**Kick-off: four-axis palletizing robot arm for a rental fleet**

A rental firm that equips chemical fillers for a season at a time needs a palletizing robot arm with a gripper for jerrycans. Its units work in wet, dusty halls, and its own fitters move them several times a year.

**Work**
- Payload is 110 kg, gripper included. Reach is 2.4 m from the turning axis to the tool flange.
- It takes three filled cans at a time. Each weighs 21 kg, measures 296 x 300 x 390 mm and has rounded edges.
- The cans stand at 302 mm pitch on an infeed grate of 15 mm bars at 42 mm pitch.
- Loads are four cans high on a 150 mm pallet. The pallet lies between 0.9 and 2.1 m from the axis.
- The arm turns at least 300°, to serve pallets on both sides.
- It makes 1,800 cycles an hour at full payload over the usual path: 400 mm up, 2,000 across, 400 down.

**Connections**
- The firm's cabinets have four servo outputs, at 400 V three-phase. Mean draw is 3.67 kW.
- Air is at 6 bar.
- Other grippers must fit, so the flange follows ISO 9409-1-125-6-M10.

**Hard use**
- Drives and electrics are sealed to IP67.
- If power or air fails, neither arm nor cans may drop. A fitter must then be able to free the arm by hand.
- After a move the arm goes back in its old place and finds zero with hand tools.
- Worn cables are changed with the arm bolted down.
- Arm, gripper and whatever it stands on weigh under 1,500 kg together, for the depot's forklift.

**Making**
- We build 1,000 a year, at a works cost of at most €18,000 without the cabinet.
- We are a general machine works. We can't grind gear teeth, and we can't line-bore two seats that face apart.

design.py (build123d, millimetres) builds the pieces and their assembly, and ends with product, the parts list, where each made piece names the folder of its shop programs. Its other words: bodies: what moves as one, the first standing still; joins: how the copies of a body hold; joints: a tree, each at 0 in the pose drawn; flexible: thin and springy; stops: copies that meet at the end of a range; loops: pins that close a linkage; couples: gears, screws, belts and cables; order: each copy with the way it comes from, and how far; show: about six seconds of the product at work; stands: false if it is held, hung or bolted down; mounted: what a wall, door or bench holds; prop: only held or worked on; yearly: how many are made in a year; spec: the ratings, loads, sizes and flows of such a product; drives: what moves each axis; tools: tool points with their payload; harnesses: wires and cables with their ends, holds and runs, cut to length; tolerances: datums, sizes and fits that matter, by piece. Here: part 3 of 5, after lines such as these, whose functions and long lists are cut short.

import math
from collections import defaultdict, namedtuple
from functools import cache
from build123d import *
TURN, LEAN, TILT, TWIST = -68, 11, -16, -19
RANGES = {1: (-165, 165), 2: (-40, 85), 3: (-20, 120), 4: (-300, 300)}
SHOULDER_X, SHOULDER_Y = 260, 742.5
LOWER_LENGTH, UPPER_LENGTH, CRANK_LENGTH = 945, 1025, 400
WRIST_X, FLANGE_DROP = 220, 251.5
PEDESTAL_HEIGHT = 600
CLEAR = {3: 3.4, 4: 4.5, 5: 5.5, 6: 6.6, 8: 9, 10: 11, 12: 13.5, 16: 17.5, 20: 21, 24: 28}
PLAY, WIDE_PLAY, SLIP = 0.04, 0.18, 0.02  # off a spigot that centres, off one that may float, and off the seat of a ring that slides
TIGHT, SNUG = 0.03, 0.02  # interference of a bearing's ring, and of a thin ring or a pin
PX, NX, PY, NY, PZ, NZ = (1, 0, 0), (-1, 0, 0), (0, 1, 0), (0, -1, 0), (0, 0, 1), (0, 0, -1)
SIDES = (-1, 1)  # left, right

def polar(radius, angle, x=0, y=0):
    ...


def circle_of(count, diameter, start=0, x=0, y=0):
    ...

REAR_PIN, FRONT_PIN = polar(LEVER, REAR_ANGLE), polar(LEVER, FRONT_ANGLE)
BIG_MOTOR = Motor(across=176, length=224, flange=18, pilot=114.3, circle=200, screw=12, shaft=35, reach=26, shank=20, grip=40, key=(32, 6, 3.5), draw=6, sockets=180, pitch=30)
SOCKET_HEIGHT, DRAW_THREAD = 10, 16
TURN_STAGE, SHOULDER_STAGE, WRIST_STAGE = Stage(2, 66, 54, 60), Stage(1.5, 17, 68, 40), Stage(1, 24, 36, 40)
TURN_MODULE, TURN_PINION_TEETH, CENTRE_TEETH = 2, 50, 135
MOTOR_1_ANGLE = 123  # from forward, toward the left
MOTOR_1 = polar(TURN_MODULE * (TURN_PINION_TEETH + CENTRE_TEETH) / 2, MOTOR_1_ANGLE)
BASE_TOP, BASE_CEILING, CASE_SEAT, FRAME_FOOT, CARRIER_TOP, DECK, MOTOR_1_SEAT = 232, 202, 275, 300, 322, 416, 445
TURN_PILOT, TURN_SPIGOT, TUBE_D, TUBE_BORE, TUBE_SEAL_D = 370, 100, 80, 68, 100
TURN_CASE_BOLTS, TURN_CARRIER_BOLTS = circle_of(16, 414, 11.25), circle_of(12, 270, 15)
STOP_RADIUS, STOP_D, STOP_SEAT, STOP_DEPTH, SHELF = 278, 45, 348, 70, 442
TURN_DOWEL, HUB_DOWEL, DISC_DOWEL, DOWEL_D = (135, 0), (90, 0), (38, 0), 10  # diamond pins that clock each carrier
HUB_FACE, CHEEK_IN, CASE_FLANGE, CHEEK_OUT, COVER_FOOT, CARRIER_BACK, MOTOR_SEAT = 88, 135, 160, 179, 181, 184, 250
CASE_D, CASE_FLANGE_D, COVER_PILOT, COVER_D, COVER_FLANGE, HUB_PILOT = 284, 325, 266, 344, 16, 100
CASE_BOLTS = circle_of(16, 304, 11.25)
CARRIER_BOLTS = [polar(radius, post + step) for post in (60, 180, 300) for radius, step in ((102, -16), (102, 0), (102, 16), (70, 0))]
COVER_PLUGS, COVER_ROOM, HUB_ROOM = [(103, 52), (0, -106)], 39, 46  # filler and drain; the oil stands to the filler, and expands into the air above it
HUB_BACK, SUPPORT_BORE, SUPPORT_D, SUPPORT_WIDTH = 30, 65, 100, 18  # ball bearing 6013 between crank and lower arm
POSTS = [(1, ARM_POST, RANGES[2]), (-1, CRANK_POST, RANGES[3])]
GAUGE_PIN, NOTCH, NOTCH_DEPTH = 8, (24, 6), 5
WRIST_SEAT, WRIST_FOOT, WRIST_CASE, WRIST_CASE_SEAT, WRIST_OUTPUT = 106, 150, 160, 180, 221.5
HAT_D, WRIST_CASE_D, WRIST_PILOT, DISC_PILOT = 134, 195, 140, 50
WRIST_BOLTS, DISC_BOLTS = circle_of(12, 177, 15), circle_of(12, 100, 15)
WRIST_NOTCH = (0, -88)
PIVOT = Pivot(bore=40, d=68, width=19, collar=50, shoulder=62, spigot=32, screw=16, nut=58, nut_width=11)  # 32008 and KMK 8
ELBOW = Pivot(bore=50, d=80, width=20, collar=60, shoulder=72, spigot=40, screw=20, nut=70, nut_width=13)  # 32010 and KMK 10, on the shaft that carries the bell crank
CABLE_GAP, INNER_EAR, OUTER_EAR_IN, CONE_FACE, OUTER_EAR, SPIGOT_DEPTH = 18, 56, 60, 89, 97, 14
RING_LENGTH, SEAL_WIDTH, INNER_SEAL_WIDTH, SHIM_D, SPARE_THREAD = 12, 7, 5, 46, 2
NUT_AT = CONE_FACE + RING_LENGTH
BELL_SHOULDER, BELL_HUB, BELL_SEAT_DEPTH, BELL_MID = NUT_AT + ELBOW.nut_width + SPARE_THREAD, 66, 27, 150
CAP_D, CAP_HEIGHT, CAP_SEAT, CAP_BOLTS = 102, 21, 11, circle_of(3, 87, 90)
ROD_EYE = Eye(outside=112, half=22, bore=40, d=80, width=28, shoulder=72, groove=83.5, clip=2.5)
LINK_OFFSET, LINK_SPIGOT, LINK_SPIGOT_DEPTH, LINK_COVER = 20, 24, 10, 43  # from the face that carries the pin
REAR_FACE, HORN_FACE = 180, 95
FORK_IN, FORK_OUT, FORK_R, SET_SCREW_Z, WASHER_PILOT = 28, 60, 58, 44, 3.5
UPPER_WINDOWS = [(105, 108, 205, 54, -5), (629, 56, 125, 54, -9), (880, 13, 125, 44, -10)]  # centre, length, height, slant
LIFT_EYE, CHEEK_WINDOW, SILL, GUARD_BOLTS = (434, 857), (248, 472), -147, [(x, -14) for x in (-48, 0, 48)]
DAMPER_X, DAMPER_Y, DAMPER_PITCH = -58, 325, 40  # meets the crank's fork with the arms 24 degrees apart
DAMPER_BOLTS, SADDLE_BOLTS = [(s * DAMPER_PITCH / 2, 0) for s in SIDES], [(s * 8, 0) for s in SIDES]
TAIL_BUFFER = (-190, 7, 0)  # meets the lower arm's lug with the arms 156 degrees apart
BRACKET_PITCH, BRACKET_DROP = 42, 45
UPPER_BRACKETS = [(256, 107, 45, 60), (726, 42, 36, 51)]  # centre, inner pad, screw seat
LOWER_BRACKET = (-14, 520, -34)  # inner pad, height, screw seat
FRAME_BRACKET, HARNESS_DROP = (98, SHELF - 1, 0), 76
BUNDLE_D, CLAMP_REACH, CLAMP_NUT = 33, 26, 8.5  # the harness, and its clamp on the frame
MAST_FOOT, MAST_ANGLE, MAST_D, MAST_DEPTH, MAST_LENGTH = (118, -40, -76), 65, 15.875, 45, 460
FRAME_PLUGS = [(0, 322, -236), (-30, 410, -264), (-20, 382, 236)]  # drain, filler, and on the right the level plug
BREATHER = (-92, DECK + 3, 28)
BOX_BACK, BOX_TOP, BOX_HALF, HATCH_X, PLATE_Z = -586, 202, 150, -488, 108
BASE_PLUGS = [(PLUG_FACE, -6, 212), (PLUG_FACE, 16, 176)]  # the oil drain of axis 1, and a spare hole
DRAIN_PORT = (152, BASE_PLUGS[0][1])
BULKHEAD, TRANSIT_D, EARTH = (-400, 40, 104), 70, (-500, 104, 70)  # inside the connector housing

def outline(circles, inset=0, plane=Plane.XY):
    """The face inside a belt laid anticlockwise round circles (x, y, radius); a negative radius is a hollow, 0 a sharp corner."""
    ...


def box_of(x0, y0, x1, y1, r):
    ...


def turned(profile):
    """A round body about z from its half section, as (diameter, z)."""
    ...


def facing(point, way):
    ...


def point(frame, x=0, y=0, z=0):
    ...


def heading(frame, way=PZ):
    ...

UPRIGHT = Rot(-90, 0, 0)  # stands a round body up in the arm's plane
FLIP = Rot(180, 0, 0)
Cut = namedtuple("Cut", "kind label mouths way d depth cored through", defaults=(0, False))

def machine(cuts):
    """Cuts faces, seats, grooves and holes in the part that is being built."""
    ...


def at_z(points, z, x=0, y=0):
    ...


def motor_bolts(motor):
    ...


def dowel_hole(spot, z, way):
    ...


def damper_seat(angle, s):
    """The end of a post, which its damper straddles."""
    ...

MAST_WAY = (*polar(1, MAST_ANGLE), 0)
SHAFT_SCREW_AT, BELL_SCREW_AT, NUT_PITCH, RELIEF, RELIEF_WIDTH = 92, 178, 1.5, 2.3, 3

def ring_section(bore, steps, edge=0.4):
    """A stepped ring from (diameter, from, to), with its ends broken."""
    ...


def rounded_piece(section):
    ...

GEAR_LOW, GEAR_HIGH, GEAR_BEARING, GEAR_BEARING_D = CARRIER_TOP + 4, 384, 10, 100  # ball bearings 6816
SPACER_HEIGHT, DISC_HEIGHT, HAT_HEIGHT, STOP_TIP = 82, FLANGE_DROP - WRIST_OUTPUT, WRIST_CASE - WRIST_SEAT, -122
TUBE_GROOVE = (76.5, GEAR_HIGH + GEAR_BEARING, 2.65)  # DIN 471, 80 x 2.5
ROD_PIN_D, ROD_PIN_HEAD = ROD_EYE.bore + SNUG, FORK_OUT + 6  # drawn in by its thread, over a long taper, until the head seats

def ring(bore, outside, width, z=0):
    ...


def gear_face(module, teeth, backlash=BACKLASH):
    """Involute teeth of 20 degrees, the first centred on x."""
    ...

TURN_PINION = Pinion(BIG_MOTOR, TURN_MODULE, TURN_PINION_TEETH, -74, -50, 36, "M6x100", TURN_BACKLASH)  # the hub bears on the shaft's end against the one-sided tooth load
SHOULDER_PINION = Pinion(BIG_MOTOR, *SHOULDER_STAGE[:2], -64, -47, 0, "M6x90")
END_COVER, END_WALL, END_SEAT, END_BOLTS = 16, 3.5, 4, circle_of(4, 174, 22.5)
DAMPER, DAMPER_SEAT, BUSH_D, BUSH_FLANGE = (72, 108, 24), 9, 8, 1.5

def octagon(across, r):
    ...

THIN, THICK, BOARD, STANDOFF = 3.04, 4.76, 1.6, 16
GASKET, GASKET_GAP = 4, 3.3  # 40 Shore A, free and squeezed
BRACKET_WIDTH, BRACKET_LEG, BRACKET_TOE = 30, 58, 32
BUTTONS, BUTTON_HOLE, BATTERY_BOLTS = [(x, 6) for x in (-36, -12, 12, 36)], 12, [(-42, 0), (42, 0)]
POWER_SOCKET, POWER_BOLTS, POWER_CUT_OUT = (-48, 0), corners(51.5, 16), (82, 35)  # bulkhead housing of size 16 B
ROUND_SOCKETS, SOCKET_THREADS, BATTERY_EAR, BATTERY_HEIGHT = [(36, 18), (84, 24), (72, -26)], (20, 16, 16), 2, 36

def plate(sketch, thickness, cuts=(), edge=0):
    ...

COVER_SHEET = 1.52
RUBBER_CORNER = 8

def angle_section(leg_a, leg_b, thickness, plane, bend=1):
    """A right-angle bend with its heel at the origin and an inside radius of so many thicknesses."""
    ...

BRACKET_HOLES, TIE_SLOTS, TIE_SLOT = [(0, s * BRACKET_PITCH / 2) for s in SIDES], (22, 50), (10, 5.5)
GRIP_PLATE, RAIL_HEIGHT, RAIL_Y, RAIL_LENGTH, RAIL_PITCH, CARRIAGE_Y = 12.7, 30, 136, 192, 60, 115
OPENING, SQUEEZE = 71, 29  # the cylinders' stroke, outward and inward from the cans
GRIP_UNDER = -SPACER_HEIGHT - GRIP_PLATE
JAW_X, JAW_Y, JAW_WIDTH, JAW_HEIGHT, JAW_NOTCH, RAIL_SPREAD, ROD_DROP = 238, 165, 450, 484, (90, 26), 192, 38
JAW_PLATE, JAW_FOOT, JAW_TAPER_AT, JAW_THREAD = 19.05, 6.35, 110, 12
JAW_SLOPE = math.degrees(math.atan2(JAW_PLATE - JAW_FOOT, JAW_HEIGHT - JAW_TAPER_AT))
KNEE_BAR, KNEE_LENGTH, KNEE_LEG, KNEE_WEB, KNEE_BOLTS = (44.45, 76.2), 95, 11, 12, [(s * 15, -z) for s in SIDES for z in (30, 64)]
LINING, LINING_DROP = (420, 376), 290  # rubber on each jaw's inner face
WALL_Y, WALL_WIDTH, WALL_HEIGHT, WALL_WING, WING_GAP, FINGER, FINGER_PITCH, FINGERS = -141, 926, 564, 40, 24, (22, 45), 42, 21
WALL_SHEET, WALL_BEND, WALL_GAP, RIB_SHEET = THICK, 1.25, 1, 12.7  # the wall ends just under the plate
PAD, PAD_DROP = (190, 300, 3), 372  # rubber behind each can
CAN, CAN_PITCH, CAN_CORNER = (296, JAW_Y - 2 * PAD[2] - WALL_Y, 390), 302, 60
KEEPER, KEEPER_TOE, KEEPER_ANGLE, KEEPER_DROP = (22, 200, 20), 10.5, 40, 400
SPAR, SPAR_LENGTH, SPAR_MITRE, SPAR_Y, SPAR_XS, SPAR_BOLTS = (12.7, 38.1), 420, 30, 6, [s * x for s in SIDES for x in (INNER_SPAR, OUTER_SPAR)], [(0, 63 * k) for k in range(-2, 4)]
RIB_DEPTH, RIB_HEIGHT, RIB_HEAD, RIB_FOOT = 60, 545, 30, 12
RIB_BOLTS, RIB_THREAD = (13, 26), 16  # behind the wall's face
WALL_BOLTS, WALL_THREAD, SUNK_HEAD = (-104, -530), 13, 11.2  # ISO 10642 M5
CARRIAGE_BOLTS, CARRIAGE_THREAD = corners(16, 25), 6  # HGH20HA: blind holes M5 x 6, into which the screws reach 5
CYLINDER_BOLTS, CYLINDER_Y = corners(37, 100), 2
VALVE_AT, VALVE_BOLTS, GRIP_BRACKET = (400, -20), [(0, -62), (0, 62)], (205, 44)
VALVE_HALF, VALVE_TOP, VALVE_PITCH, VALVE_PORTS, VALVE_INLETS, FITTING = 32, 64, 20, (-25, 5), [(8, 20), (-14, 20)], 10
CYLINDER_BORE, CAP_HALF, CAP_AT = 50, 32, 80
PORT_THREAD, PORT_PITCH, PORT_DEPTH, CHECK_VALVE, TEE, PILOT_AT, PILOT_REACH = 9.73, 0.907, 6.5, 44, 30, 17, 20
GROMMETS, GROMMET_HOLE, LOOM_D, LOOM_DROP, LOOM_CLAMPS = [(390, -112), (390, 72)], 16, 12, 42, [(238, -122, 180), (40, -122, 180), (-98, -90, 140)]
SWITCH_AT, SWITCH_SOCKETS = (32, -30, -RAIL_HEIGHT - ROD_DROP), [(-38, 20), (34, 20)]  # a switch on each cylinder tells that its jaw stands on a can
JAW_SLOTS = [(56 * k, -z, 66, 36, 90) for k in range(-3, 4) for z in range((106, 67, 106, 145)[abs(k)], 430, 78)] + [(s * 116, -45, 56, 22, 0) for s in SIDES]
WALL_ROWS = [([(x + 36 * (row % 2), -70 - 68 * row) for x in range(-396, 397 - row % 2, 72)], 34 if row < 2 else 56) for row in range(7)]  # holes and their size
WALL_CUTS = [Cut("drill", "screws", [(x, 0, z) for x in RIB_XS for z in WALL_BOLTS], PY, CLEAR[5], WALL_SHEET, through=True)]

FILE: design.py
SPAR_CUTS = [Cut("tap", "screws", at_z(SPAR_BOLTS, 0), NZ, 5, 14),
             Cut("drill", "end screws", [(0, WALL_Y - back, 0) for back in RIB_BOLTS], NZ, CLEAR[6], SPAR[1], through=True)]


def make_plate_spar():
    with BuildPart() as spar:
        with BuildSketch(Plane.YZ), Locations((SPAR_Y, 0)):
            Trapezoid(SPAR_LENGTH, SPAR[1], 90 - SPAR_MITRE, align=(Align.CENTER, Align.MIN))
        extrude(amount=SPAR[0] / 2, both=True)
        machine(SPAR_CUTS)
    return spar.part


def jaw_blank():
    with BuildSketch() as blank:
        Rectangle(JAW_WIDTH, JAW_HEIGHT, align=(Align.CENTER, Align.MAX))
        RectangleRounded(JAW_NOTCH[0], 2 * JAW_NOTCH[1], 10, mode=Mode.SUBTRACT)
    return blank.sketch


JAW_CUTS = [*[Cut("slot", "windows", [(x, z, 0) for x, z, *own in JAW_SLOTS if tuple(own) == size], NZ, size, JAW_PLATE + 0.3) for size in sorted({slot[2:] for slot in JAW_SLOTS})],
            Cut("drill", "piston rod", [(0, -ROD_DROP, 0)], NZ, CLEAR[12], JAW_PLATE, through=True),
            Cut("tap", "bracket screws", [(s * RAIL_SPREAD + x, z, 0) for s in SIDES for x, z in KNEE_BOLTS], NZ, 5, JAW_THREAD)]


def make_jaw():
    with BuildPart() as jaw:
        extrude(jaw_blank(), JAW_PLATE, PZ)
        split(bisect_by=Plane(Pos(0, -JAW_TAPER_AT, JAW_PLATE) * Rot(JAW_SLOPE, 0, 0)), keep=Keep.BOTTOM)
        machine(JAW_CUTS)
    return jaw.part


KNEE_TOP_BOLTS = [(x, CARRIAGE_Y - JAW_Y + y) for x, y in CARRIAGE_BOLTS]
KNEE_CUTS = [*[Cut("face", "pocket beside the web", [(s * KNEE_WEB / 2, -KNEE_LEG - 44, -KNEE_LEG - 40)], (s, 0, 0), (88, 80), (KNEE_BAR[0] - KNEE_WEB) / 2) for s in SIDES],
             Cut("drill", "carriage screws", at_z(KNEE_TOP_BOLTS, 0), PZ, CLEAR[5], KNEE_LEG, through=True),
             Cut("drill", "jaw screws", [(x, 0, z) for x, z in KNEE_BOLTS], PY, CLEAR[5], KNEE_LEG, through=True)]


def make_jaw_bracket():
    width, height = KNEE_BAR
    with BuildPart() as knee:
        with BuildSketch(Plane.YZ):
            Polygon((0, 0), (-KNEE_LENGTH, 0), (height - KNEE_LENGTH, -height), (0, -height), align=None)
        extrude(amount=width / 2, both=True)
        machine(KNEE_CUTS)
    return knee.part


LINING_SLOTS = [(x, z + LINING_DROP, length, width, slant) for x, z, length, width, slant in JAW_SLOTS if z + LINING_DROP < LINING[1] / 2]


def make_jaw_lining():
    with BuildSketch() as blank:
        RectangleRounded(*LINING, RUBBER_CORNER)
        for x, y, *size in LINING_SLOTS:
            with Locations((x, y)):
                SlotOverall(*size, mode=Mode.SUBTRACT)
    return plate(blank.sketch, PAD[2])


KEEPER_SECTION = [(0, 0), (KEEPER[0], 0), (KEEPER[0], KEEPER[2]), ((KEEPER[2] - KEEPER_TOE) / math.tan(math.radians(KEEPER_ANGLE)), KEEPER[2]), (0, KEEPER_TOE)]


def make_can_keeper():
    with BuildPart() as wedge:
        with BuildSketch():
            Polygon(*KEEPER_SECTION, align=None)
        extrude(amount=KEEPER[1] / 2, both=True)
    return wedge.part


def make_back_wall():
    t = WALL_SHEET
    with BuildPart() as wall:
        with Locations((0, 0, -WALL_GAP)):
            Box(WALL_WIDTH - 6 * t, t, WALL_HEIGHT - 3 * t - WALL_GAP, align=(Align.CENTER, Align.MAX, Align.MAX))
        for k in range(FINGERS):  # the comb that reaches under the cans
            extrude(angle_section(FINGER[1], 4 * t, t, Plane(((k - FINGERS // 2) * FINGER_PITCH, -t, -WALL_HEIGHT), PY, PX), WALL_BEND), FINGER[0] / 2, both=True, clean=False)
        for s in SIDES:  # stiffening wings
            extrude(angle_section(4 * t, WALL_WING, t, Plane((s * WALL_WIDTH / 2, 0, -WALL_HEIGHT / 2), (-s, 0, 0), (0, 0, s)), WALL_BEND), WALL_HEIGHT / 2 - WING_GAP, both=True)
        with BuildSketch(Plane.XZ):
            for holes, d in WALL_ROWS:
                with Locations(*holes):
                    Circle(d / 2)
        extrude(amount=t, mode=Mode.SUBTRACT)
        with Locations(*[facing(mouth, PY) for mouth in WALL_CUTS[0].mouths]):
            CounterSinkHole(CLEAR[5] / 2, SUNK_HEAD / 2, t, 90)
    return wall.part


def wall_rib_blank(stock=0):
    with BuildSketch() as blank:
        Polygon((-stock, -stock), (RIB_DEPTH, -stock), (RIB_DEPTH, RIB_HEAD), (RIB_FOOT, RIB_HEIGHT), (-stock, RIB_HEIGHT), align=None)
    return blank.sketch


RIB_CUTS = [Cut("tap", "plate screws", [(back - WALL_SHEET, 0, RIB_SHEET / 2) for back in RIB_BOLTS], NY, 6, RIB_THREAD),
            Cut("tap", "upper wall screw", [(0, -WALL_BOLTS[0], RIB_SHEET / 2)], NX, 5, WALL_THREAD),
            Cut("tap", "lower wall screw", [(0, -WALL_BOLTS[1], RIB_SHEET / 2)], NX, 5, RIB_FOOT + 3, through=True)]


def make_wall_rib():
    return plate(wall_rib_blank(), RIB_SHEET, RIB_CUTS)


def make_grip_pad():
    with BuildSketch() as blank:
        RectangleRounded(*PAD[:2], RUBBER_CORNER)
    return plate(blank.sketch, PAD[2])


# ---------------------------------------------------------------- bought parts
HEAD = {3: 5.5, 4: 7, 5: 8.5, 6: 10, 8: 13, 10: 16, 12: 18, 16: 24, 20: 30}
KEY = {3: 2.5, 4: 3, 5: 4, 6: 5, 8: 6, 10: 8, 12: 10, 16: 14, 20: 17}
CORD, GROOVE_DEPTH, GROOVE_WIDTH = 3, 2.4, 4  # O-rings in face grooves
TURN_RING, COVER_RING, CARRIER_RING, WRIST_RING, DRAIN_RING = 376, 272, 228, 146, 10


def hexagon(across, z, height, mode=Mode.ADD):
    extrude(Face(Wire.make_polygon(at_z(circle_of(6, across / math.cos(math.pi / 6)), z))), height, PZ, mode=mode)


def ring_groove(bore, z, way, x=0, y=0):
    add(Pos(x, y) * ring(bore - 1, bore - 1 + 2 * GROOVE_WIDTH, way * GROOVE_DEPTH, z), mode=Mode.SUBTRACT)


def cap_screw(d, length):
    with BuildPart() as screw:
        add(turned([(0, -length), (d - 1, -length), (d, 0.5 - length), (d, 0), (HEAD[d], 0), (HEAD[d], 0.9 * d), (HEAD[d] - 0.2 * d, d), (0, d)]))
        hexagon(KEY[d], 0.45 * d, d, Mode.SUBTRACT)
    return screw.part


def sunk_screw(d, length, head):
    with BuildPart() as screw:
        add(turned([(0, -length), (d - 1, -length), (d, 0.5 - length), (d, (d - head) / 2), (head, 0), (0, 0)]))
        hexagon(0.6 * d, -0.44 * d, d, Mode.SUBTRACT)
    return screw.part


def hex_bolt(d, length):
    with BuildPart() as bolt:
        add(ring(0, d, -length))
        hexagon(1.5 * d, 0, 0.625 * d)
    return bolt.part


def set_screw(d, length):
    with BuildPart() as screw:
        add(turned([(0, -length), (d - 2, -length), (d, 1 - length), (d, 0), (0, 0)]))
        hexagon(d / 2, -d / 2, d / 2, Mode.SUBTRACT)
    return screw.part


def parallel_key(motor):
    length, width, _ = motor.key
    return plate(SlotOverall(length, width), width)


def make_diamond_pin():
    with BuildPart() as pin:
        add(rounded_piece(ring_section(0, [(DOWEL_D + TIGHT, -DOWEL_D - 1, 0), (DOWEL_D - SLIP, 0, DOWEL_D)], 1)))
        with BuildSketch():  # relieved toward the pilot
            Circle(6)
            Polygon((4, 0), (0, 7), (-4, 0), (0, -7), align=None, mode=Mode.SUBTRACT)
        extrude(amount=DOWEL_D, mode=Mode.SUBTRACT)
    return pin.part


def make_rod_nut():
    with BuildPart() as nut:
        hexagon(18, 0, 10.8)
        add(turned([(0, 10.8), (17, 10.8), (14.4, 14.4), (0, 14.4)]))
        add(ring(0, 12, 15), mode=Mode.SUBTRACT)
    return nut.part


def make_oil_plug():
    with BuildPart() as plug:
        add(turned([(0, -10), (12, -10), (12, 0), (22, 0), (22, 4), (20, 5), (0, 5)]))
        hexagon(6, -2, 7, Mode.SUBTRACT)
    return plug.part


def make_breather():
    with BuildPart() as valve:
        add(turned([(5, -10), (12, -10), (12, 14), (17, 14), (17, 22), (15, 24), (0, 24), (0, 12), (5, 12)]))
        hexagon(19, 0, 7)
        add(ring(0, 5, 7), mode=Mode.SUBTRACT)
    return valve.part


def make_dust_cap():
    """It sits on the drain plug's head, and its tether on the plug beside it."""
    reach = math.dist(*BASE_PLUGS)
    with BuildPart() as cup:
        add(turned([(0, 0), (30, 0), (30, 11), (26, 13), (0, 13)]))
        with BuildSketch():
            with Locations((reach, 0)):
                Circle(15)
            with Locations((reach / 2, -12)):
                Rectangle(reach, 5)
        extrude(amount=3)
        add([Pos(x, 0) * ring(0, 21.3, 9) for x in (0, reach)], mode=Mode.SUBTRACT)
    return cup.part


def lock_nut(size):
    with BuildPart() as nut:
        add(turned([(size.bore, 0), (size.nut - 8, 0), (size.nut, 2), (size.nut, size.nut_width), (size.bore, size.nut_width)]))
        with PolarLocations(size.nut / 2, 4, 45):
            Box(5, 6, 3 * size.nut_width, mode=Mode.SUBTRACT)
        with BuildSketch(Plane((size.nut / 2, 0, size.nut_width / 2 + 0.5), PY, PX)):  # the set screw that presses its insert onto the thread
            RegularPolygon(1.5, 6, major_radius=False)
        extrude(amount=-3, mode=Mode.SUBTRACT)
    return nut.part


def circlip(bore, outside, thickness):
    with BuildPart() as clip:
        add(ring(bore, outside, thickness))
        with Locations((outside / 2, 0)):
            Box(outside / 2, 12, 3 * thickness, mode=Mode.SUBTRACT)
    return clip.part


def o_ring(bore):
    with BuildPart() as seal:
        Torus((bore + CORD) / 2, CORD / 2)
    return seal.part


def lip_seal(bore, outside, width):
    return turned([(outside, 0), (outside, width), (bore + 2, width), (bore, width / 2), (bore, width / 2 - 1), (bore + 3, width / 2 - 1), (bore + 4, width - 1.5), (outside - 3, width - 1.5), (outside - 3, 0)])


def race(bore, outside, width, outer, cone=0, crown=1.5):
    """One ring of a bearing; the rolling elements go with the inner one."""
    middle = (bore + outside) / 2 + 0.06 * outer
    wall = outside if outer else bore
    return turned([(wall, 0), (middle - cone, 0), (middle + (0 if cone else 2 * crown), width / 2), (middle + cone, width), (wall, width)])


def make_buffer():
    return turned([(0, -14), (10, -14), (10, 0), (50, 0), (50, 14), (46, 16), (0, 16)])


def make_damper_bush():
    return turned([(5.3, 0), (BUSH_D, 0), (BUSH_D, DAMPER_SEAT), (13, DAMPER_SEAT), (13, DAMPER_SEAT + BUSH_FLANGE), (5.3, DAMPER_SEAT + BUSH_FLANGE)])


def make_cable_transit():
    return turned([(BUNDLE_D, 4), (84, 4), (84, 0), (TRANSIT_D + 5, 0), (TRANSIT_D + 5, -20), (TRANSIT_D - 2, -24), (BUNDLE_D, -24)])


def band_clamp(bore, reach):
    """A hinged band, on a stem with a nut in its foot."""
    with BuildPart() as clamp:
        add(ring(0, 12, reach))
        with Locations(facing((0, 0, reach), PY)):
            Cylinder(bore / 2 + 3, 20)
            Cylinder(bore / 2, 20, mode=Mode.SUBTRACT)
        machine([Cut("tap", "nut", [(0, 0, 0)], NZ, 5, CLAMP_NUT, through=True)])
    return clamp.part


def make_grommet():
    lip = GROMMET_HOLE + 6
    return turned([(LOOM_D, -2), (lip, -2), (lip, 0), (GROMMET_HOLE, 0), (GROMMET_HOLE, GRIP_PLATE), (lip, GRIP_PLATE), (lip, GRIP_PLATE + 2), (LOOM_D, GRIP_PLATE + 2)])


def motor_ring(motor):
    return math.ceil(motor.pilot) + 3


def motor_rooms(motor):
    """Diameter, start and end of the stator, the brake and the resolver in a motor's housing."""
    return [(round(d * motor.across), round(low * motor.length), round(high * motor.length)) for d, low, high in ((0.9, 0.09, 0.63), (0.74, 0.65, 0.81), (0.42, 0.82, 0.9))]


def motor_housing(motor):
    big = motor is BIG_MOTOR
    top, square = motor.length - END_COVER * big, max(motor.across, 110)
    with BuildPart() as housing:
        extrude(outline(octagon(motor.across, 8)), top)
        extrude(outline(box_of(-square / 2, -square / 2, square / 2, square / 2, 14)), motor.flange)
        add(ring(0, motor.pilot - PLAY, -3))
        ring_groove(motor_ring(motor), 0, 1)
        add([ring(0, d, high - low, low) for d, low, high in motor_rooms(motor)], mode=Mode.SUBTRACT)
        add(ring(0, motor.shaft + 0.06, motor_rooms(motor)[2][2] + 3, -3), mode=Mode.SUBTRACT)
        machine([Cut("drill", "flange holes", at_z(motor_bolts(motor), motor.flange), PZ, CLEAR[motor.screw], motor.flange)])
        add([facing((s * motor.pitch / 2, -motor.across / 2, motor.sockets), NY) * ring(0, 28 if big and s < 0 else 22, SOCKET_HEIGHT) for s in SIDES])
        if big:
            machine([Cut("tap", "cover screws", at_z(END_BOLTS, top), PZ, 5, 9)])
        else:
            with Locations((-motor.across / 2 - 4, 0, top - 32)):  # terminal box
                Box(22, 56, 56)
            add([Pos(-motor.across / 2 - 8, s * 13) * ring(0, 12, -12, top - 60) for s in SIDES])  # its blanked glands
    return housing.part


def rotor_diameter(motor):
    return round(0.56 * motor.across)


def motor_part(motor, room):
    d, low, high = motor_rooms(motor)[room]
    return ring(motor.shaft + 1 if room else rotor_diameter(motor) + 1.6, d, high - low, low)


def motor_rotor(motor):
    (_, low, high), _, (_, _, end) = motor_rooms(motor)
    floor, d = motor.grip - motor.reach, rotor_diameter(motor)
    with BuildPart() as rotor:
        add(turned([(0, floor), (motor.shank, floor), (motor.shank, -motor.reach), (motor.shaft, -motor.reach), (motor.shaft, low + 0.3), (d, low + 0.3),
                    (d, high - 0.3), (motor.shaft, high - 0.3), (motor.shaft, end - 1), (0, end - 1)]))
        _, width, depth = motor.key
        with Locations((0, 0, -motor.reach)):  # keyway
            Box(motor.shank / 2 + width - depth + 0.3, width, motor.grip, align=(Align.MIN, Align.CENTER, Align.MIN), mode=Mode.SUBTRACT)
        machine([Cut("tap", "draw screw", [(0, 0, floor)], NZ, motor.draw, DRAW_THREAD)])
    return rotor.part


def crank_spots(stage):
    return circle_of(3, stage.module * (stage.sun + stage.planet))


def crankshaft(stage, d, foot, low, high):
    with BuildPart() as shaft_and_gear:
        extrude(Pos(0, 0, low) * gear_face(stage.module, stage.planet), high - low, PZ)
        add(ring(0, d, low - foot, foot))
        add(ring(0, d + 8, 16, foot + 16))  # the eccentrics
    return shaft_and_gear.part


def carrier(profile, stage, d, foot, cuts, groove=None):
    """A reducer's output carrier, with the cycloid discs as the band round its middle."""
    with BuildPart() as body:
        add(turned(profile))
        with Locations(*crank_spots(stage)):
            add(turned([(0, foot), (d + 0.06, foot), (d + 0.06, foot + 15.9), (d + 9, foot + 15.9), (d + 9, foot + 32.1), (d + 0.06, foot + 32.1), (d + 0.06, foot + 150), (0, foot + 150)]), mode=Mode.SUBTRACT)
        machine(cuts)
        if groove:
            ring_groove(*groove)
    return body.part


TURN_CRANK, SHOULDER_CRANK, WRIST_CRANK = (TURN_STAGE, 32, 264), (SHOULDER_STAGE, 30, 112), (WRIST_STAGE, 14, -44)


def make_turn_case():
    with BuildPart() as case:
        add(turned([(330.1, BASE_TOP + 4), (396, BASE_TOP + 4), (440, 284), (440, FRAME_FOOT), (TURN_PILOT - PLAY, FRAME_FOOT), (TURN_PILOT - PLAY, 312), (352, 312), (352, 324.5), (330.1, 324.5),
                    (330.1, 295.1), (352, 295.1), (352, 264.9), (330.1, 264.9)]))
        ring_groove(TURN_RING, FRAME_FOOT, -1)
        machine([Cut("spot", "scallops", at_z(TURN_CASE_BOLTS, CASE_SEAT), NZ, 28, 45), Cut("drill", "screws", at_z(TURN_CASE_BOLTS, CASE_SEAT), NZ, CLEAR[12], 30)])
    return case.part


def make_turn_carrier():
    profile = [(TUBE_D, BASE_TOP - 8), (TURN_SPIGOT - PLAY, BASE_TOP - 8), (TURN_SPIGOT - PLAY, BASE_TOP), (330, BASE_TOP), (330, 265), (350, 265), (350, 295), (330, 295), (330, CARRIER_TOP), (TUBE_D, CARRIER_TOP)]
    cuts = [Cut("tap", "base screws", at_z(TURN_CARRIER_BOLTS, BASE_TOP), NZ, 16, 30), Cut("drill", "drain port", at_z([DRAIN_PORT], BASE_TOP), NZ, 6, CARRIER_TOP - BASE_TOP),
            dowel_hole(TURN_DOWEL, BASE_TOP, NZ)]
    return carrier(profile, *TURN_CRANK, cuts, (DRAIN_RING, BASE_TOP, 1, *DRAIN_PORT))


def make_shoulder_case():
    with BuildPart() as case:
        add(turned([(245.1, 100), (CASE_D - WIDE_PLAY, 100), (CASE_D - WIDE_PLAY, CASE_FLANGE), (CASE_FLANGE_D, CASE_FLANGE), (CASE_FLANGE_D, COVER_FOOT), (COVER_PILOT - PLAY, COVER_FOOT),
                    (COVER_PILOT - PLAY, COVER_FOOT + 4), (245.1, COVER_FOOT + 4), (245.1, 152.1), (264, 152.1), (264, 119.9), (245.1, 119.9)]))
        ring_groove(COVER_RING, COVER_FOOT, -1)
        machine([Cut("drill", "screws", at_z(CASE_BOLTS, COVER_FOOT), PZ, CLEAR[12], 30)])
    return case.part


def make_shoulder_carrier():
    profile = [(0, HUB_FACE - 5), (HUB_PILOT - PLAY, HUB_FACE - 5), (HUB_PILOT - PLAY, HUB_FACE), (245, HUB_FACE), (245, 120), (262, 120), (262, 152), (245, 152), (245, CARRIER_BACK), (0, CARRIER_BACK)]
    cuts = [Cut("drill", "screws", at_z(CARRIER_BOLTS, CARRIER_BACK), PZ, CLEAR[16], 100), dowel_hole(HUB_DOWEL, HUB_FACE, NZ),
            Cut("bore", "centre hole", [(0, 0, CARRIER_BACK)], PZ, 30, 40)]
    return carrier(profile, *SHOULDER_CRANK, cuts, (CARRIER_RING, HUB_FACE, 1))

WRIST_FACE = WRIST_CASE - WRIST_OUTPUT
WRIST_DRAIN = WRIST_FACE - 6  # its plug is reached through tool flange and gripper


def make_wrist_case():
    seat = WRIST_CASE - WRIST_CASE_SEAT
    with BuildPart() as case:
        add(turned([(124.1, -57), (160, -57), (160, seat), (WRIST_CASE_D, seat), (WRIST_CASE_D, 0), (WRIST_PILOT - PLAY, 0), (WRIST_PILOT - PLAY, 3), (124.1, 3),
                    (124.1, -11.9), (138, -11.9), (138, -30.1), (124.1, -30.1)]))
        ring_groove(WRIST_RING, 0, -1)
        machine([Cut("drill", "screws", at_z(WRIST_BOLTS, 0), PZ, CLEAR[8], -seat), Cut("slot", "zero notch", at_z([WRIST_NOTCH], -57), NZ, (*NOTCH, 90), 2 * NOTCH_DEPTH)])
    return case.part


def make_wrist_carrier():
    profile = [(0, WRIST_DRAIN), (DISC_PILOT - PLAY, WRIST_DRAIN), (DISC_PILOT - PLAY, WRIST_FACE), (124, WRIST_FACE), (124, -30), (136, -30), (136, -12), (124, -12), (124, 0), (0, 0)]
    cuts = [Cut("tap", "flange screws", at_z(DISC_BOLTS, WRIST_FACE), NZ, 8, 16), dowel_hole(DISC_DOWEL, WRIST_FACE, NZ),
            Cut("bore", "centre hole", [(0, 0, 0)], PZ, 16, -WRIST_DRAIN - 12), Cut("tap", "drain", [(0, 0, WRIST_DRAIN)], NZ, 12, 12, through=True)]
    return carrier(profile, *WRIST_CRANK, cuts)


def make_power_socket():
    with BuildPart() as socket:
        extrude(outline(box_of(-56.5, -21.5, 56.5, 21.5, 5)), 5)
        extrude(outline(box_of(-46.5, -21, 46.5, 21, 4)), 28)
        extrude(outline(box_of(-40, -17, 40, 17, 3)), -18)
        extrude(outline(box_of(-42, -17, 42, 17, 3), plane=Plane.XY.offset(14)), 14, mode=Mode.SUBTRACT)
        machine([Cut("drill", "screws", at_z(POWER_BOLTS, 5), PZ, CLEAR[4], 5)])
    return socket.part


def round_socket(neck, d, bore, floor=8):
    with BuildPart() as socket:
        add(turned([(0, -14), (neck, -14), (neck, 0), (d, 0), (d, 22), (0, 22)]))
        hexagon(max(d + 3, 19), 0, 5)
        add(ring(0, bore, 40, floor), mode=Mode.SUBTRACT)
    return socket.part


def make_battery():
    with BuildPart() as pack:
        extrude(outline(box_of(-49, -9, 49, 9, 4)), BATTERY_EAR)
        extrude(outline(box_of(-34, -18, 34, 18, 4)), BATTERY_HEIGHT)
        machine([Cut("drill", "screws", at_z(BATTERY_BOLTS, BATTERY_EAR), PZ, CLEAR[3], BATTERY_EAR)])
    return pack.part


def make_button_cap():
    return turned([(0, -5.5), (5, -5.5), (5, -1), (14, -1), (14, 0), (BUTTON_HOLE, 0), (BUTTON_HOLE, THICK), (16, THICK), (14, 8), (8, 10), (0, 10)])


def make_standoff():
    return turned([(0, 0), (4.2, 0), (4.2, STANDOFF), (3, STANDOFF), (3, STANDOFF - 6.5), (0, STANDOFF - 6.5)])


def make_rail():
    with BuildPart() as rail:
        with BuildSketch(Plane.XZ):
            Polygon((10, 0), (-10, 0), (-10, -8), (-8, -10), (-10, -12), (-10, -17.5), (10, -17.5), (10, -12), (8, -10), (10, -8), align=None)
        extrude(amount=RAIL_LENGTH / 2, both=True)
        holes = [(0, k * RAIL_PITCH, -9) for k in (-1, 0, 1)]
        machine([Cut("spot", "counterbores", holes, NZ, 9.5, 9), Cut("drill", "screws", holes, NZ, 6, 9)])
    return rail.part


def make_carriage():
    with BuildPart() as block:
        with BuildSketch(Plane.XZ):
            half = [(22, -RAIL_HEIGHT), (22, -4.6), (10.03, -4.6), (10.03, -8), (8.03, -10), (10.03, -12), (10.03, -17.53)]
            Polygon(*half, *[(-x, z) for x, z in reversed(half)], align=None)
        extrude(amount=46, both=True)
        machine([Cut("tap", "screws", at_z(CARRIAGE_BOLTS, -RAIL_HEIGHT), NZ, 5, CARRIAGE_THREAD)])
    return block.part


ROD_AXIS = facing((0, 0, -RAIL_HEIGHT - ROD_DROP), PY)
ROD_SHOULDER, ROD_END, PISTON = JAW_Y - CYLINDER_Y, JAW_Y - CYLINDER_Y + 36, (-25, -5)
OPENING_PORT, CLOSING_PORT = [Plane((CAP_HALF, s * CAP_AT, -RAIL_HEIGHT - ROD_DROP), (0, -s, 0), PX).location for s in SIDES]  # x points to the other port
PILOT_BRANCH = facing((0, 0, PILOT_AT), PX)


def make_cylinder():
    with BuildPart() as barrel:
        extrude(outline(box_of(-46, -108, 46, 108, 6)), -8)
        with Locations(*[(0, s * CAP_AT, -51) for s in SIDES]):
            Box(2 * CAP_HALF, 26, 98)
        with Locations(SWITCH_AT):
            Box(8, 28, 8, align=(Align.CENTER, Align.MIN, Align.CENTER))
        add([OPENING_PORT * ring(0, 13, TEE), OPENING_PORT * PILOT_BRANCH * ring(0, 12, PILOT_REACH)])  # push-in tee
        add(ROD_AXIS * ring(0, CYLINDER_BORE + 8, 2 * CAP_AT, -CAP_AT))
        rear, front = PISTON[0] - SQUEEZE, PISTON[1] + OPENING
        add(ROD_AXIS * turned([(0, rear), (CYLINDER_BORE, rear), (CYLINDER_BORE, front), (16.06, front), (16.06, 100), (0, 100)]), mode=Mode.SUBTRACT)
        add(CLOSING_PORT * ring(0, PORT_THREAD, -PORT_DEPTH - 1), mode=Mode.SUBTRACT)
        machine([Cut("drill", "screws", at_z(CYLINDER_BOLTS, 0), PZ, CLEAR[5], 8)])
    return barrel.part


def make_piston():
    return turned([(0, PISTON[0]), *[(CYLINDER_BORE - 0.1, z) for z in PISTON], (16, PISTON[1]), (16, ROD_SHOULDER), (12, ROD_SHOULDER), (12, ROD_END), (0, ROD_END)])


def make_check_valve():
    with BuildPart() as valve:
        add(turned([(0, -PORT_DEPTH), (PORT_THREAD, -PORT_DEPTH), (PORT_THREAD, 0), (19, 0), (19, CHECK_VALVE - FITTING), (12, CHECK_VALVE - FITTING), (12, CHECK_VALVE), (0, CHECK_VALVE)]))
        add(PILOT_BRANCH * ring(0, 12, PILOT_REACH))
    return valve.part


def make_valve_block():
    with BuildPart() as block:
        extrude(outline(box_of(-VALVE_HALF, -70, VALVE_HALF, 70, 4)), 8)
        extrude(outline(box_of(-VALVE_HALF, -52, VALVE_HALF, 52, 3)), VALVE_TOP - 30)
        with Locations(*[(0, s * VALVE_PITCH, VALVE_TOP - 15) for s in SIDES]):
            Box(84, 22, 30)
        add([Pos(x, s * VALVE_PITCH) * ring(0, 12, FITTING, VALVE_TOP) for x in VALVE_PORTS for s in SIDES])  # push-in fittings
        add([facing((-VALVE_HALF, y, z), NX) * ring(0, 12, FITTING) for y, z in VALVE_INLETS])  # M12 socket and air inlet
        add([facing((-VALVE_HALF, y, z), NX) * ring(0, 8, FITTING) for y, z in SWITCH_SOCKETS])
        machine([Cut("drill", "screws", at_z(VALVE_BOLTS, 8), PZ, CLEAR[5], 8)])
    return block.part


def make_jerrycan():
    """A stacking can: its shoulder slopes in, and cap and handle lie in a trough."""
    half, deep, height, trough = CAN[0] / 2, CAN[1] / 2, CAN[2], CAN[2] - 50
    with BuildPart() as can:
        loft([outline(box_of(inset - half, inset - deep, half - inset, deep - inset, CAN_CORNER), plane=Plane.XY.offset(z)) for z, inset in ((0, 0), (height - 110, 0), (height, 24))], ruled=True)
        fillet(can.faces().sort_by(Axis.Z)[-1].edges(), 45)
        fillet(can.faces().sort_by(Axis.Z)[0].edges(), 22)
        extrude(outline(box_of(-65, trough, 65, height + 30, 20), plane=Plane.XZ), deep, both=True, mode=Mode.SUBTRACT)
        add(Pos(0, 80, trough) * ring(0, 58, 40))
        with BuildSketch(Plane.YZ):  # handle
            with Locations((-36, trough + 16)):
                SlotOverall(140, 60)
                SlotOverall(110, 36, mode=Mode.SUBTRACT)
        extrude(amount=14, both=True)
    return can.part


# ---------------------------------------------------------------- where the links stand
PEDESTAL = Rot(0, 0, 180 - TURN)
BASE = Pos(0, 0, PEDESTAL_HEIGHT) * PEDESTAL
TURRET = Pos(0, 0, PEDESTAL_HEIGHT) * Rot(0, 0, 180)
FRAME = TURRET * Rot(90, 0, 0)
SHOULDER = FRAME * Pos(SHOULDER_X, SHOULDER_Y)
LOWER, CRANK = SHOULDER * Rot(0, 0, -LEAN), SHOULDER * Rot(0, 0, -TILT)
BELL = SHOULDER * Pos(*polar(LOWER_LENGTH, 90 - LEAN))
UPPER = BELL * Rot(0, 0, -TILT)
WRIST = BELL * Pos(*polar(UPPER_LENGTH, -TILT))
ROD = SHOULDER * Pos(*polar(-CRANK_LENGTH, -TILT)) * Rot(0, 0, 90 - LEAN)
REAR_LINK = SHOULDER * Pos(*REAR_PIN) * Rot(0, 0, 90 - LEAN)
FRONT_LINK = BELL * Pos(*FRONT_PIN) * Rot(0, 0, -TILT)
WRIST_GEAR = WRIST * Pos(WRIST_X, -WRIST_CASE) * UPRIGHT
TOOL = WRIST * Pos(WRIST_X, -FLANGE_DROP) * UPRIGHT * Rot(0, 0, TWIST)
MOTORS = {1: TURRET * Pos(*MOTOR_1, MOTOR_1_SEAT) * Rot(0, 0, 90), 2: SHOULDER * Pos(0, 0, MOTOR_SEAT),
          3: SHOULDER * Rot(0, 180, 0) * Pos(0, 0, MOTOR_SEAT), 4: WRIST_GEAR * Pos(0, 0, HAT_HEIGHT) * Rot(0, 0, -90)}
LID = BASE * Pos(HATCH_X, 0, BOX_TOP + GASKET_GAP)
PANEL = BASE * Plane((BOX_BACK - GASKET_GAP, 0, PLATE_Z), NY, NX).location
MAST = WRIST * facing(MAST_FOOT, MAST_WAY)
UNDER = TOOL * Pos(0, 0, GRIP_UNDER)
TRANSIT = BASE * facing(BULKHEAD, NX)
BRACKETS = {"frame": FRAME * Plane(FRAME_BRACKET, PZ, PY).location,
            "lower": LOWER * Plane((*LOWER_BRACKET[:2], 0), NY, PX).location, "gripper": UNDER * Pos(*GRIP_BRACKET, GRIP_PLATE),
            "elbow": UPPER * Pos(*UPPER_BRACKETS[0][:2], -UPPER_BRACKETS[0][2]), "nose": UPPER * Pos(*UPPER_BRACKETS[1][:2], -UPPER_BRACKETS[1][2])}


def side(s):
    return Rot(0, 0, 0) if s > 0 else FLIP


def up(z):
    return Pos(0, 0, z)


# ---------------------------------------------------------------- order of assembly
PLACES, BODIES, JOINS, ORDER, JOINTS, COUPLES = defaultdict(list), defaultdict(list, base=[]), [], [], [], []


def place(piece, body, *spots):
    names = [f"{piece}-{len(PLACES[piece]) + k + 1}" for k in range(len(spots))]
    PLACES[piece] += spots
    BODIES[body] += names
    return names


def put(steps, piece, body, *spots, way=PZ, travel=150, **joined):
    """One step: copies of a piece come in along their own axis, and are joined to the copies named."""
    names = place(piece, body, *spots)
    steps.append({"put": names, "from": heading(spots[0], way), "travel": travel})
    JOINS.extend([name, other, kind] for name in names for kind, other in joined.items())
    return names[0]


def screws(steps, size, body, frame, pattern=((0, 0),), travel=None):
    """Cap screws of class 12.9. From M8 up their preload keeps them; the smaller ones have a thread lock, which also seals."""
    d, length = map(int, size[1:].split("x"))
    put(steps, f"Screw {size}" + " with thread lock" * (d < 8), body, *[frame * Pos(x, y) for x, y in pattern], travel=travel or length + 5)


def bearing(steps, name, spot, inner, outer):
    """Both rings of a bearing. inner and outer are a body; a ring that doesn't slide also has the copy that it is joined to, and how."""
    rings = place(f"{name} inner ring", inner[0], spot) + place(f"{name} outer ring", outer[0], spot)
    steps.append({"put": rings, "from": heading(spot), "travel": 150})
    JOINS.extend([copy, *seat[1:]] for copy, seat in zip(rings, (inner, outer)) if seat[1:])


def dowel(steps, body, frame, spot, host, piece="Dowel"):
    put(steps, piece, body, frame * Pos(*spot), travel=30, press=host)


def fit_damper(steps, piece, body, seat, bolts):
    put(steps, piece, body, seat, travel=80)
    put(steps, "Damper bush", body, *[seat * Pos(x, y) for x, y in bolts], travel=40)
    screws(steps, "M5x20", body, seat * up(DAMPER_SEAT + BUSH_FLANGE), bolts, 45)


def group(steps, name, parts, way, travel):
    ORDER.append({"group": name, "steps": parts})
    steps.append({"put": [f"@{name}"], "from": way, "travel": travel})


def hinge(name, on, moves, frame, way=PZ, **more):
    JOINTS.append({"name": name, "type": "hinge", "on": on, "moves": moves, "at": point(frame), "axis": heading(frame, way), **more})


def reduction(stage):
    return 1 + stage.pins * stage.planet / stage.sun


def reducer(steps, axis, name, stage, case, output, sun_angle, sense):
    """A bought reducer. case and output are (body, place); sense is +1 if the axis turns the carrier forward in the case."""
    parts = place(f"{name} reducer case", *case) + place(f"{name} reducer carrier", *output)
    for k, spot in enumerate(crank_spots(stage)):
        mesh = 120 * k + 180 + (180 + (120 * k - sun_angle) * stage.sun) / stage.planet
        shaft_name, frame = f"axis {axis} crankshaft {k + 1}", output[1] * Pos(*spot) * Rot(0, 0, mesh)
        parts += place(f"{name} reducer crankshaft", shaft_name, frame)
        hinge(shaft_name, output[0], shaft_name, frame * up({1: TURN_CRANK, 4: WRIST_CRANK}.get(axis, SHOULDER_CRANK)[2] + 24))
        COUPLES.append({"follows": shaft_name, "drive": f"axis {axis}", "ratio": -sense * stage.pins, "between": [parts[-1], parts[axis > 1]], "unit": True})
    steps.append({"put": parts, "from": heading(case[1], NZ if axis == 4 else PZ), "travel": 160})
    return parts


def motor(steps, axis, gear, piece, body):
    """A motor gets its pinion on the bench; it then goes on with its O-ring and four screws."""
    size = gear.motor
    name, frame, rotor, bench, keyed = "Motor" if size is BIG_MOTOR else "Wrist motor", MOTORS[axis], f"axis {axis} rotor", [], []
    unit = [*[place(f"{name} {part}", body, frame)[0] for part in ("housing", "stator", "brake", "resolver")], *place(f"{name} rotor", rotor, frame)]
    bench.append({"put": unit})
    pinion_copy = put(keyed, piece, rotor, frame)
    put(keyed, f"{name} key", rotor, frame * Plane((size.shank / 2 - size.key[2], 0, size.grip / 2 - size.reach), PZ, PX).location, travel=20)
    group(bench, f"pinion {axis}", keyed, heading(frame, NZ), 60)
    JOINS.append([pinion_copy, unit[-1], "press"])
    screws(bench, gear.screw, rotor, frame * up(gear.low) * FLIP)
    put(bench, f"{name} O-ring", body, frame * up(GROOVE_DEPTH / 2), way=NZ)
    if size is BIG_MOTOR:
        put(bench, "Motor cover", body, frame * up(size.length - END_COVER))
        screws(bench, "M5x10", body, frame * up(size.length - END_COVER + END_SEAT), END_BOLTS, 30)
    group(steps, f"motor {axis}", bench, heading(frame), 100 if size is BIG_MOTOR else 420)
    screws(steps, "M12x35" if size is BIG_MOTOR else "M8x25", body, frame * up(size.flange), motor_bolts(size), 280)
    hinge(rotor, body, rotor, frame)
    return unit[1], unit[-1], pinion_copy


# inner seal, shaft, screw and its seat, bearing, outer seal, sealing ring, nut
PIVOT_PARTS = {PIVOT: ("Inner lip seal", "Pivot shaft", "M16x70", SHAFT_SCREW_AT, "Pivot bearing", "Outer lip seal", "Sealing ring", "Lock nut"),
               ELBOW: ("Elbow inner lip seal", "Bell crank shaft", "M20x160", BELL_SCREW_AT, "Elbow bearing", "Elbow outer lip seal", "Elbow sealing ring", "Elbow lock nut")}


def pivot(link, s, inner, outer, casting, size=PIVOT):
    """A stub shaft in the inner ear, with its tapered roller bearing, lip seal, sealing ring and lock nut in the outer one."""
    frame, (_, stub, screw, screw_seat, rollers, seal, sealing_ring, nut) = link * side(s), PIVOT_PARTS[size]
    put(ORDER, stub, inner, frame)
    screws(ORDER, screw, inner, frame * up(screw_seat), travel=190)
    if s < 0:
        put(ORDER, "Shim ring", inner, frame)
    bearing(ORDER, rollers, frame * up(CONE_FACE - size.width), [inner], [outer, casting, "press"])
    put(ORDER, seal, outer, frame * up(OUTER_EAR - SEAL_WIDTH), press=casting)
    put(ORDER, sealing_ring, inner, frame * up(CONE_FACE))
    put(ORDER, nut, inner, frame * up(NUT_AT))


def cap(body, frame):
    put(ORDER, "Pivot cap", body, frame)
    screws(ORDER, "M5x20", body, frame * up(CAP_SEAT), CAP_BOLTS, 40)


def eyes(piece, body, frame, name, eye, length, pins):
    """A rod or link with a bearing and a circlip in each eye."""
    bench = []
    link = put(bench, piece, body, frame)
    for x, pin in zip((0, length), pins):
        bearing(bench, f"{name} bearing", frame * Pos(x, 0, -eye.width / 2), [*pin, "press"], [body])
        put(bench, f"{name} circlip", body, frame * Pos(x, 0, eye.width / 2 + 0.05), snap=link)
    return bench


def span(axis, drawn):
    return [limit - drawn for limit in RANGES[axis]]


def cover_washer(body, frame, steps=ORDER, screw="M12x70"):
    put(steps, "Cover washer", body, frame)
    screws(steps, screw, body, frame * up(LINK_COVER))


hinge("axis 1", "base", "frame", TURRET * up(CASE_SEAT), range=span(1, TURN))
# The controller also keeps the arms 25 to 155 degrees apart: axis 3 reaches -20 with axis 2 at 45 or less, and 120 with axis 2 at 55 or more.
hinge("axis 2", "frame", "lower arm", SHOULDER * up(CHEEK_IN), NZ, range=span(2, LEAN), after={"axis 3": 22.5 - TILT, "axis 4": -90 - TWIST})
hinge("axis 3", "frame", "crank", SHOULDER * up(-CHEEK_IN), NZ, range=span(3, TILT), after={"axis 2": 45 - LEAN})
hinge("elbow", "lower arm", "upper arm", UPPER, NZ)
hinge("rod foot", "crank", "rod", ROD, NZ)
hinge("bell crank", "lower arm", "bell crank", BELL * up(BELL_MID), NZ)
hinge("rear link foot", "frame", "rear link", REAR_LINK * up(REAR_FACE + LINK_OFFSET), NZ)
hinge("front link foot", "bell crank", "front link", FRONT_LINK * up(HORN_FACE + LINK_OFFSET), NZ)
hinge("wrist pivot", "upper arm", "wrist", WRIST, NZ)
hinge("axis 4", "wrist", "tool", WRIST_GEAR * up(-20), range=span(4, TWIST))

# axis 1
turret = []
turn_unit = reducer(turret, 1, "Turn", TURN_STAGE, ("frame", TURRET), ("base", BASE), SUN_ANGLE := TURN + MOTOR_1_ANGLE + (180 + (MOTOR_1_ANGLE + 90) * TURN_PINION_TEETH) / CENTRE_TEETH, -1)
put(turret, "Cable tube", "base", BASE, press=turn_unit[1])
idler = []
put(idler, "Centre gear", "centre gear", BASE * Rot(0, 0, SUN_ANGLE))
for seat in (up(GEAR_LOW + GEAR_BEARING) * FLIP, up(GEAR_HIGH)):
    bearing(idler, "Gear bearing", BASE * seat, ["base"], ["centre gear", "Centre gear-1", "press"])
group(turret, "centre gear", idler, PZ, 150)
put(turret, "Tube circlip", "base", BASE * up(TUBE_GROOVE[1] + 0.05), snap="Cable tube-1")
put(turret, "Turn O-ring", "frame", TURRET * up(FRAME_FOOT - GROOVE_DEPTH / 2))
put(turret, "Frame", "frame", FRAME, way=PY)
screws(turret, "M12x50", "frame", TURRET * up(CASE_SEAT) * FLIP, TURN_CASE_BOLTS, 100)
put(turret, "Tube lip seal", "frame", TURRET * up(DECK - 10), press="Frame-1")
put(turret, "Stop pin", "frame", TURRET * Pos(STOP_RADIUS, 0, STOP_SEAT), way=NZ, travel=200)
put(turret, "Stop sleeve", "frame", TURRET * Pos(STOP_RADIUS, 0, STOP_SEAT), way=NZ)
screws(turret, "M12x50", "frame", TURRET * Pos(STOP_RADIUS, 0, SHELF - 2))
put(turret, "Drain plug", "frame", FRAME * facing(FRAME_PLUGS[0], NZ))
put(turret, "Oil plug", "frame", FRAME * facing(FRAME_PLUGS[1], NZ))
put(turret, "Level plug", "frame", FRAME * facing(FRAME_PLUGS[2], PZ))
put(turret, "Breather", "frame", FRAME * facing(BREATHER, PY))
put(turret, "Drain O-ring", "base", BASE * Pos(*DRAIN_PORT, BASE_TOP + GROOVE_DEPTH / 2), way=NZ)
put(turret, "Window guard", "frame", window := FRAME * Plane((*CHEEK_WINDOW, SILL), NX, NZ).location, travel=60)
screws(turret, "M5x10", "frame", window * up(COVER_SHEET), GUARD_BOLTS, 60)
put(turret, "Harness bracket", "frame", BRACKETS["frame"])
screws(turret, "M5x10", "frame", BRACKETS["frame"] * up(THIN), BRACKET_HOLES)
put(turret, "Harness clamp", "frame", clamp_seat := BRACKETS["frame"] * Plane((0, -HARNESS_DROP, TIE_SLOTS[0]), PX, NY).location, way=PY)
screws(turret, "M5x10", "frame", clamp_seat * up(-THIN) * FLIP)
hinge("centre gear", "base", "centre gear", BASE * up(GEAR_HIGH))
put(ORDER, "Base", "base", BASE)
for piece, plug in zip(("Drain plug", "Blanking plug"), BASE_PLUGS):
    put(ORDER, piece, "base", BASE * facing(plug, PX))
put(ORDER, "Dust cap", "base", BASE * Plane(BASE_PLUGS[0], Vector(BASE_PLUGS[1]) - Vector(BASE_PLUGS[0]), PX).location, travel=30, press="Drain plug-2")
dowel(ORDER, "base", BASE * up(BASE_TOP), TURN_DOWEL, "Base-1")
group(ORDER, "turret", turret, PZ, 150)
screws(ORDER, "M16x55", "base", BASE * up(BASE_CEILING) * FLIP, TURN_CARRIER_BOLTS, 270)
DRIVES = {1: motor(ORDER, 1, TURN_PINION, "Turn pinion", "frame")}

# axes 2 and 3: each hub gets its diamond pin on the press, before the bearing joins them
arm, crank = [], []
dowel(arm, "lower arm", LOWER * up(HUB_FACE), HUB_DOWEL, put(arm, "Lower arm", "lower arm", LOWER))
dowel(crank, "crank", CRANK * FLIP * up(HUB_FACE), HUB_DOWEL, put(crank, "Crank", "crank", CRANK))
arm.append({"put": place("Cable bracket", "lower arm", BRACKETS["lower"]), "path": [heading(LOWER, (30, 0, 0)), heading(LOWER, (0, 0, -160))]})
screws(arm, "M5x25", "lower arm", BRACKETS["lower"] * up(LOWER_BRACKET[2] - LOWER_BRACKET[0]) * FLIP, BRACKET_HOLES)
fit_damper(arm, "Crank damper", "lower arm", LOWER * Plane((DAMPER_X, DAMPER_Y, 0), PY, NX).location, DAMPER_BOLTS)
bearing(arm, "Support bearing", LOWER * FLIP * up(HUB_BACK - SUPPORT_WIDTH), ["crank", "Crank-1", "glue"], ["lower arm", "Lower arm-1", "press"])
group(arm, "crank", crank, heading(CRANK, NZ), 150)
for (s, angle, _), body, link in zip(POSTS, ("lower arm", "crank"), (LOWER, CRANK)):
    fit_damper(arm, "Stop damper", body, link * damper_seat(angle, s), SADDLE_BOLTS)
HOIST = [(0, 77, 0), (90, 0, 0), (0, 53, 0), (290, 0, 0), (0, 400, 0)]  # the dampers pass over the lower lugs, and the crank's pin under the top one
ORDER += [{"group": "lower arm", "steps": arm}, {"put": ["@lower arm"], "path": [heading(FRAME, move) for move in HOIST]}]
for axis, s, body, link, angle in ((2, 1, "lower arm", LOWER, LEAN), (3, -1, "crank", CRANK, 180 - TILT)):
    cheek, bench = SHOULDER * side(s), []
    unit = reducer(bench, axis, "Shoulder", SHOULDER_STAGE, ("frame", cheek), (body, link * side(s)), angle, -s)
    put(bench, "Carrier O-ring", body, cheek * up(HUB_FACE + GROOVE_DEPTH / 2), way=NZ)
    group(ORDER, f"reducer {axis}", bench, heading(cheek), 160)
    screws(ORDER, "M16x120", body, link * side(s) * up(CARRIER_BACK), CARRIER_BOLTS, 150)
    put(ORDER, "Shoulder O-ring", "frame", cheek * up(COVER_FOOT - GROOVE_DEPTH / 2))
    put(ORDER, "Shoulder cover", "frame", MOTORS[axis] * up(COVER_FOOT - MOTOR_SEAT))
    screws(ORDER, "M12x60", "frame", cheek * up(COVER_FOOT + COVER_FLANGE), CASE_BOLTS, 120)
    put(ORDER, "Oil plug", "frame", *[MOTORS[axis] * Pos(x, y, -11) for x, y in COVER_PLUGS])
    DRIVES[axis] = motor(ORDER, axis, SHOULDER_PINION, "Shoulder pinion", "frame")
    COUPLES.append({"follows": f"axis {axis} rotor", "drive": f"axis {axis}", "ratio": -s * reduction(SHOULDER_STAGE), "between": [DRIVES[axis][2], unit[2]], "planet": True})

# upper arm and parallel rod
arm = []
put(arm, "Upper arm", "upper arm", UPPER)
for name, (x, y, pad, seat), (u, v, _, _, slant) in zip(("nose", "elbow"), UPPER_BRACKETS[::-1], UPPER_WINDOWS[1::-1]):  # in through the nearest window, lying, and stood up on the pad
    middle = y + (BRACKET_TOE - BRACKET_DROP) / 2
    arm.append({"put": place("Cable bracket", "upper arm", BRACKETS[name]), "turn": {"at": point(UPPER, x, middle), "axis": heading(UPPER), "angle": 90 + slant},
                "path": [heading(UPPER, (u - x, v - middle, 0)), heading(UPPER, (0, 0, -130))]})
    screws(arm, "M5x20", "upper arm", BRACKETS[name] * up(pad - seat) * FLIP, BRACKET_HOLES)
for s, size in zip(SIDES, (PIVOT, ELBOW)):
    put(arm, PIVOT_PARTS[size][0], "upper arm", UPPER * side(s) * up(OUTER_EAR_IN), press="Upper arm-1")
put(arm, "Buffer", "upper arm", UPPER * facing(TAIL_BUFFER, NY))
group(ORDER, "upper arm", arm, heading(LOWER, PY), 250)
for s, size in zip(SIDES, (PIVOT, ELBOW)):
    pivot(UPPER, s, "lower arm", "upper arm", "Upper arm-1", size)
rod = eyes("Parallel rod", "rod", ROD, "Rod", ROD_EYE, LOWER_LENGTH, [("crank", "Rod pin-1"), ("upper arm", "Rod pin-2")])
FORKS = [("crank", "Crank-1", CRANK * Pos(-CRANK_LENGTH, 0)), ("upper arm", "Upper arm-1", UPPER * Pos(-CRANK_LENGTH, 0))]
for _, _, fork in FORKS:
    for s in SIDES:
        put(rod, "Thrust washer", "rod", fork * side(s), press="Parallel rod-1")
group(ORDER, "rod", rod, heading(CRANK, NX), 200)
for body, casting, fork in FORKS:
    put(ORDER, "Rod pin", body, fork, press=casting)
    put(ORDER, "Pin set screw", body, fork * facing((-ROD_PIN_D / 2 - 25, 0, SET_SCREW_Z), NX), travel=50)  # with thread lock

# wrist and axis 4
wrist = []
put(wrist, "Wrist housing", "wrist", WRIST)
put(wrist, "Motor flange", "wrist", WRIST_GEAR, way=NZ)
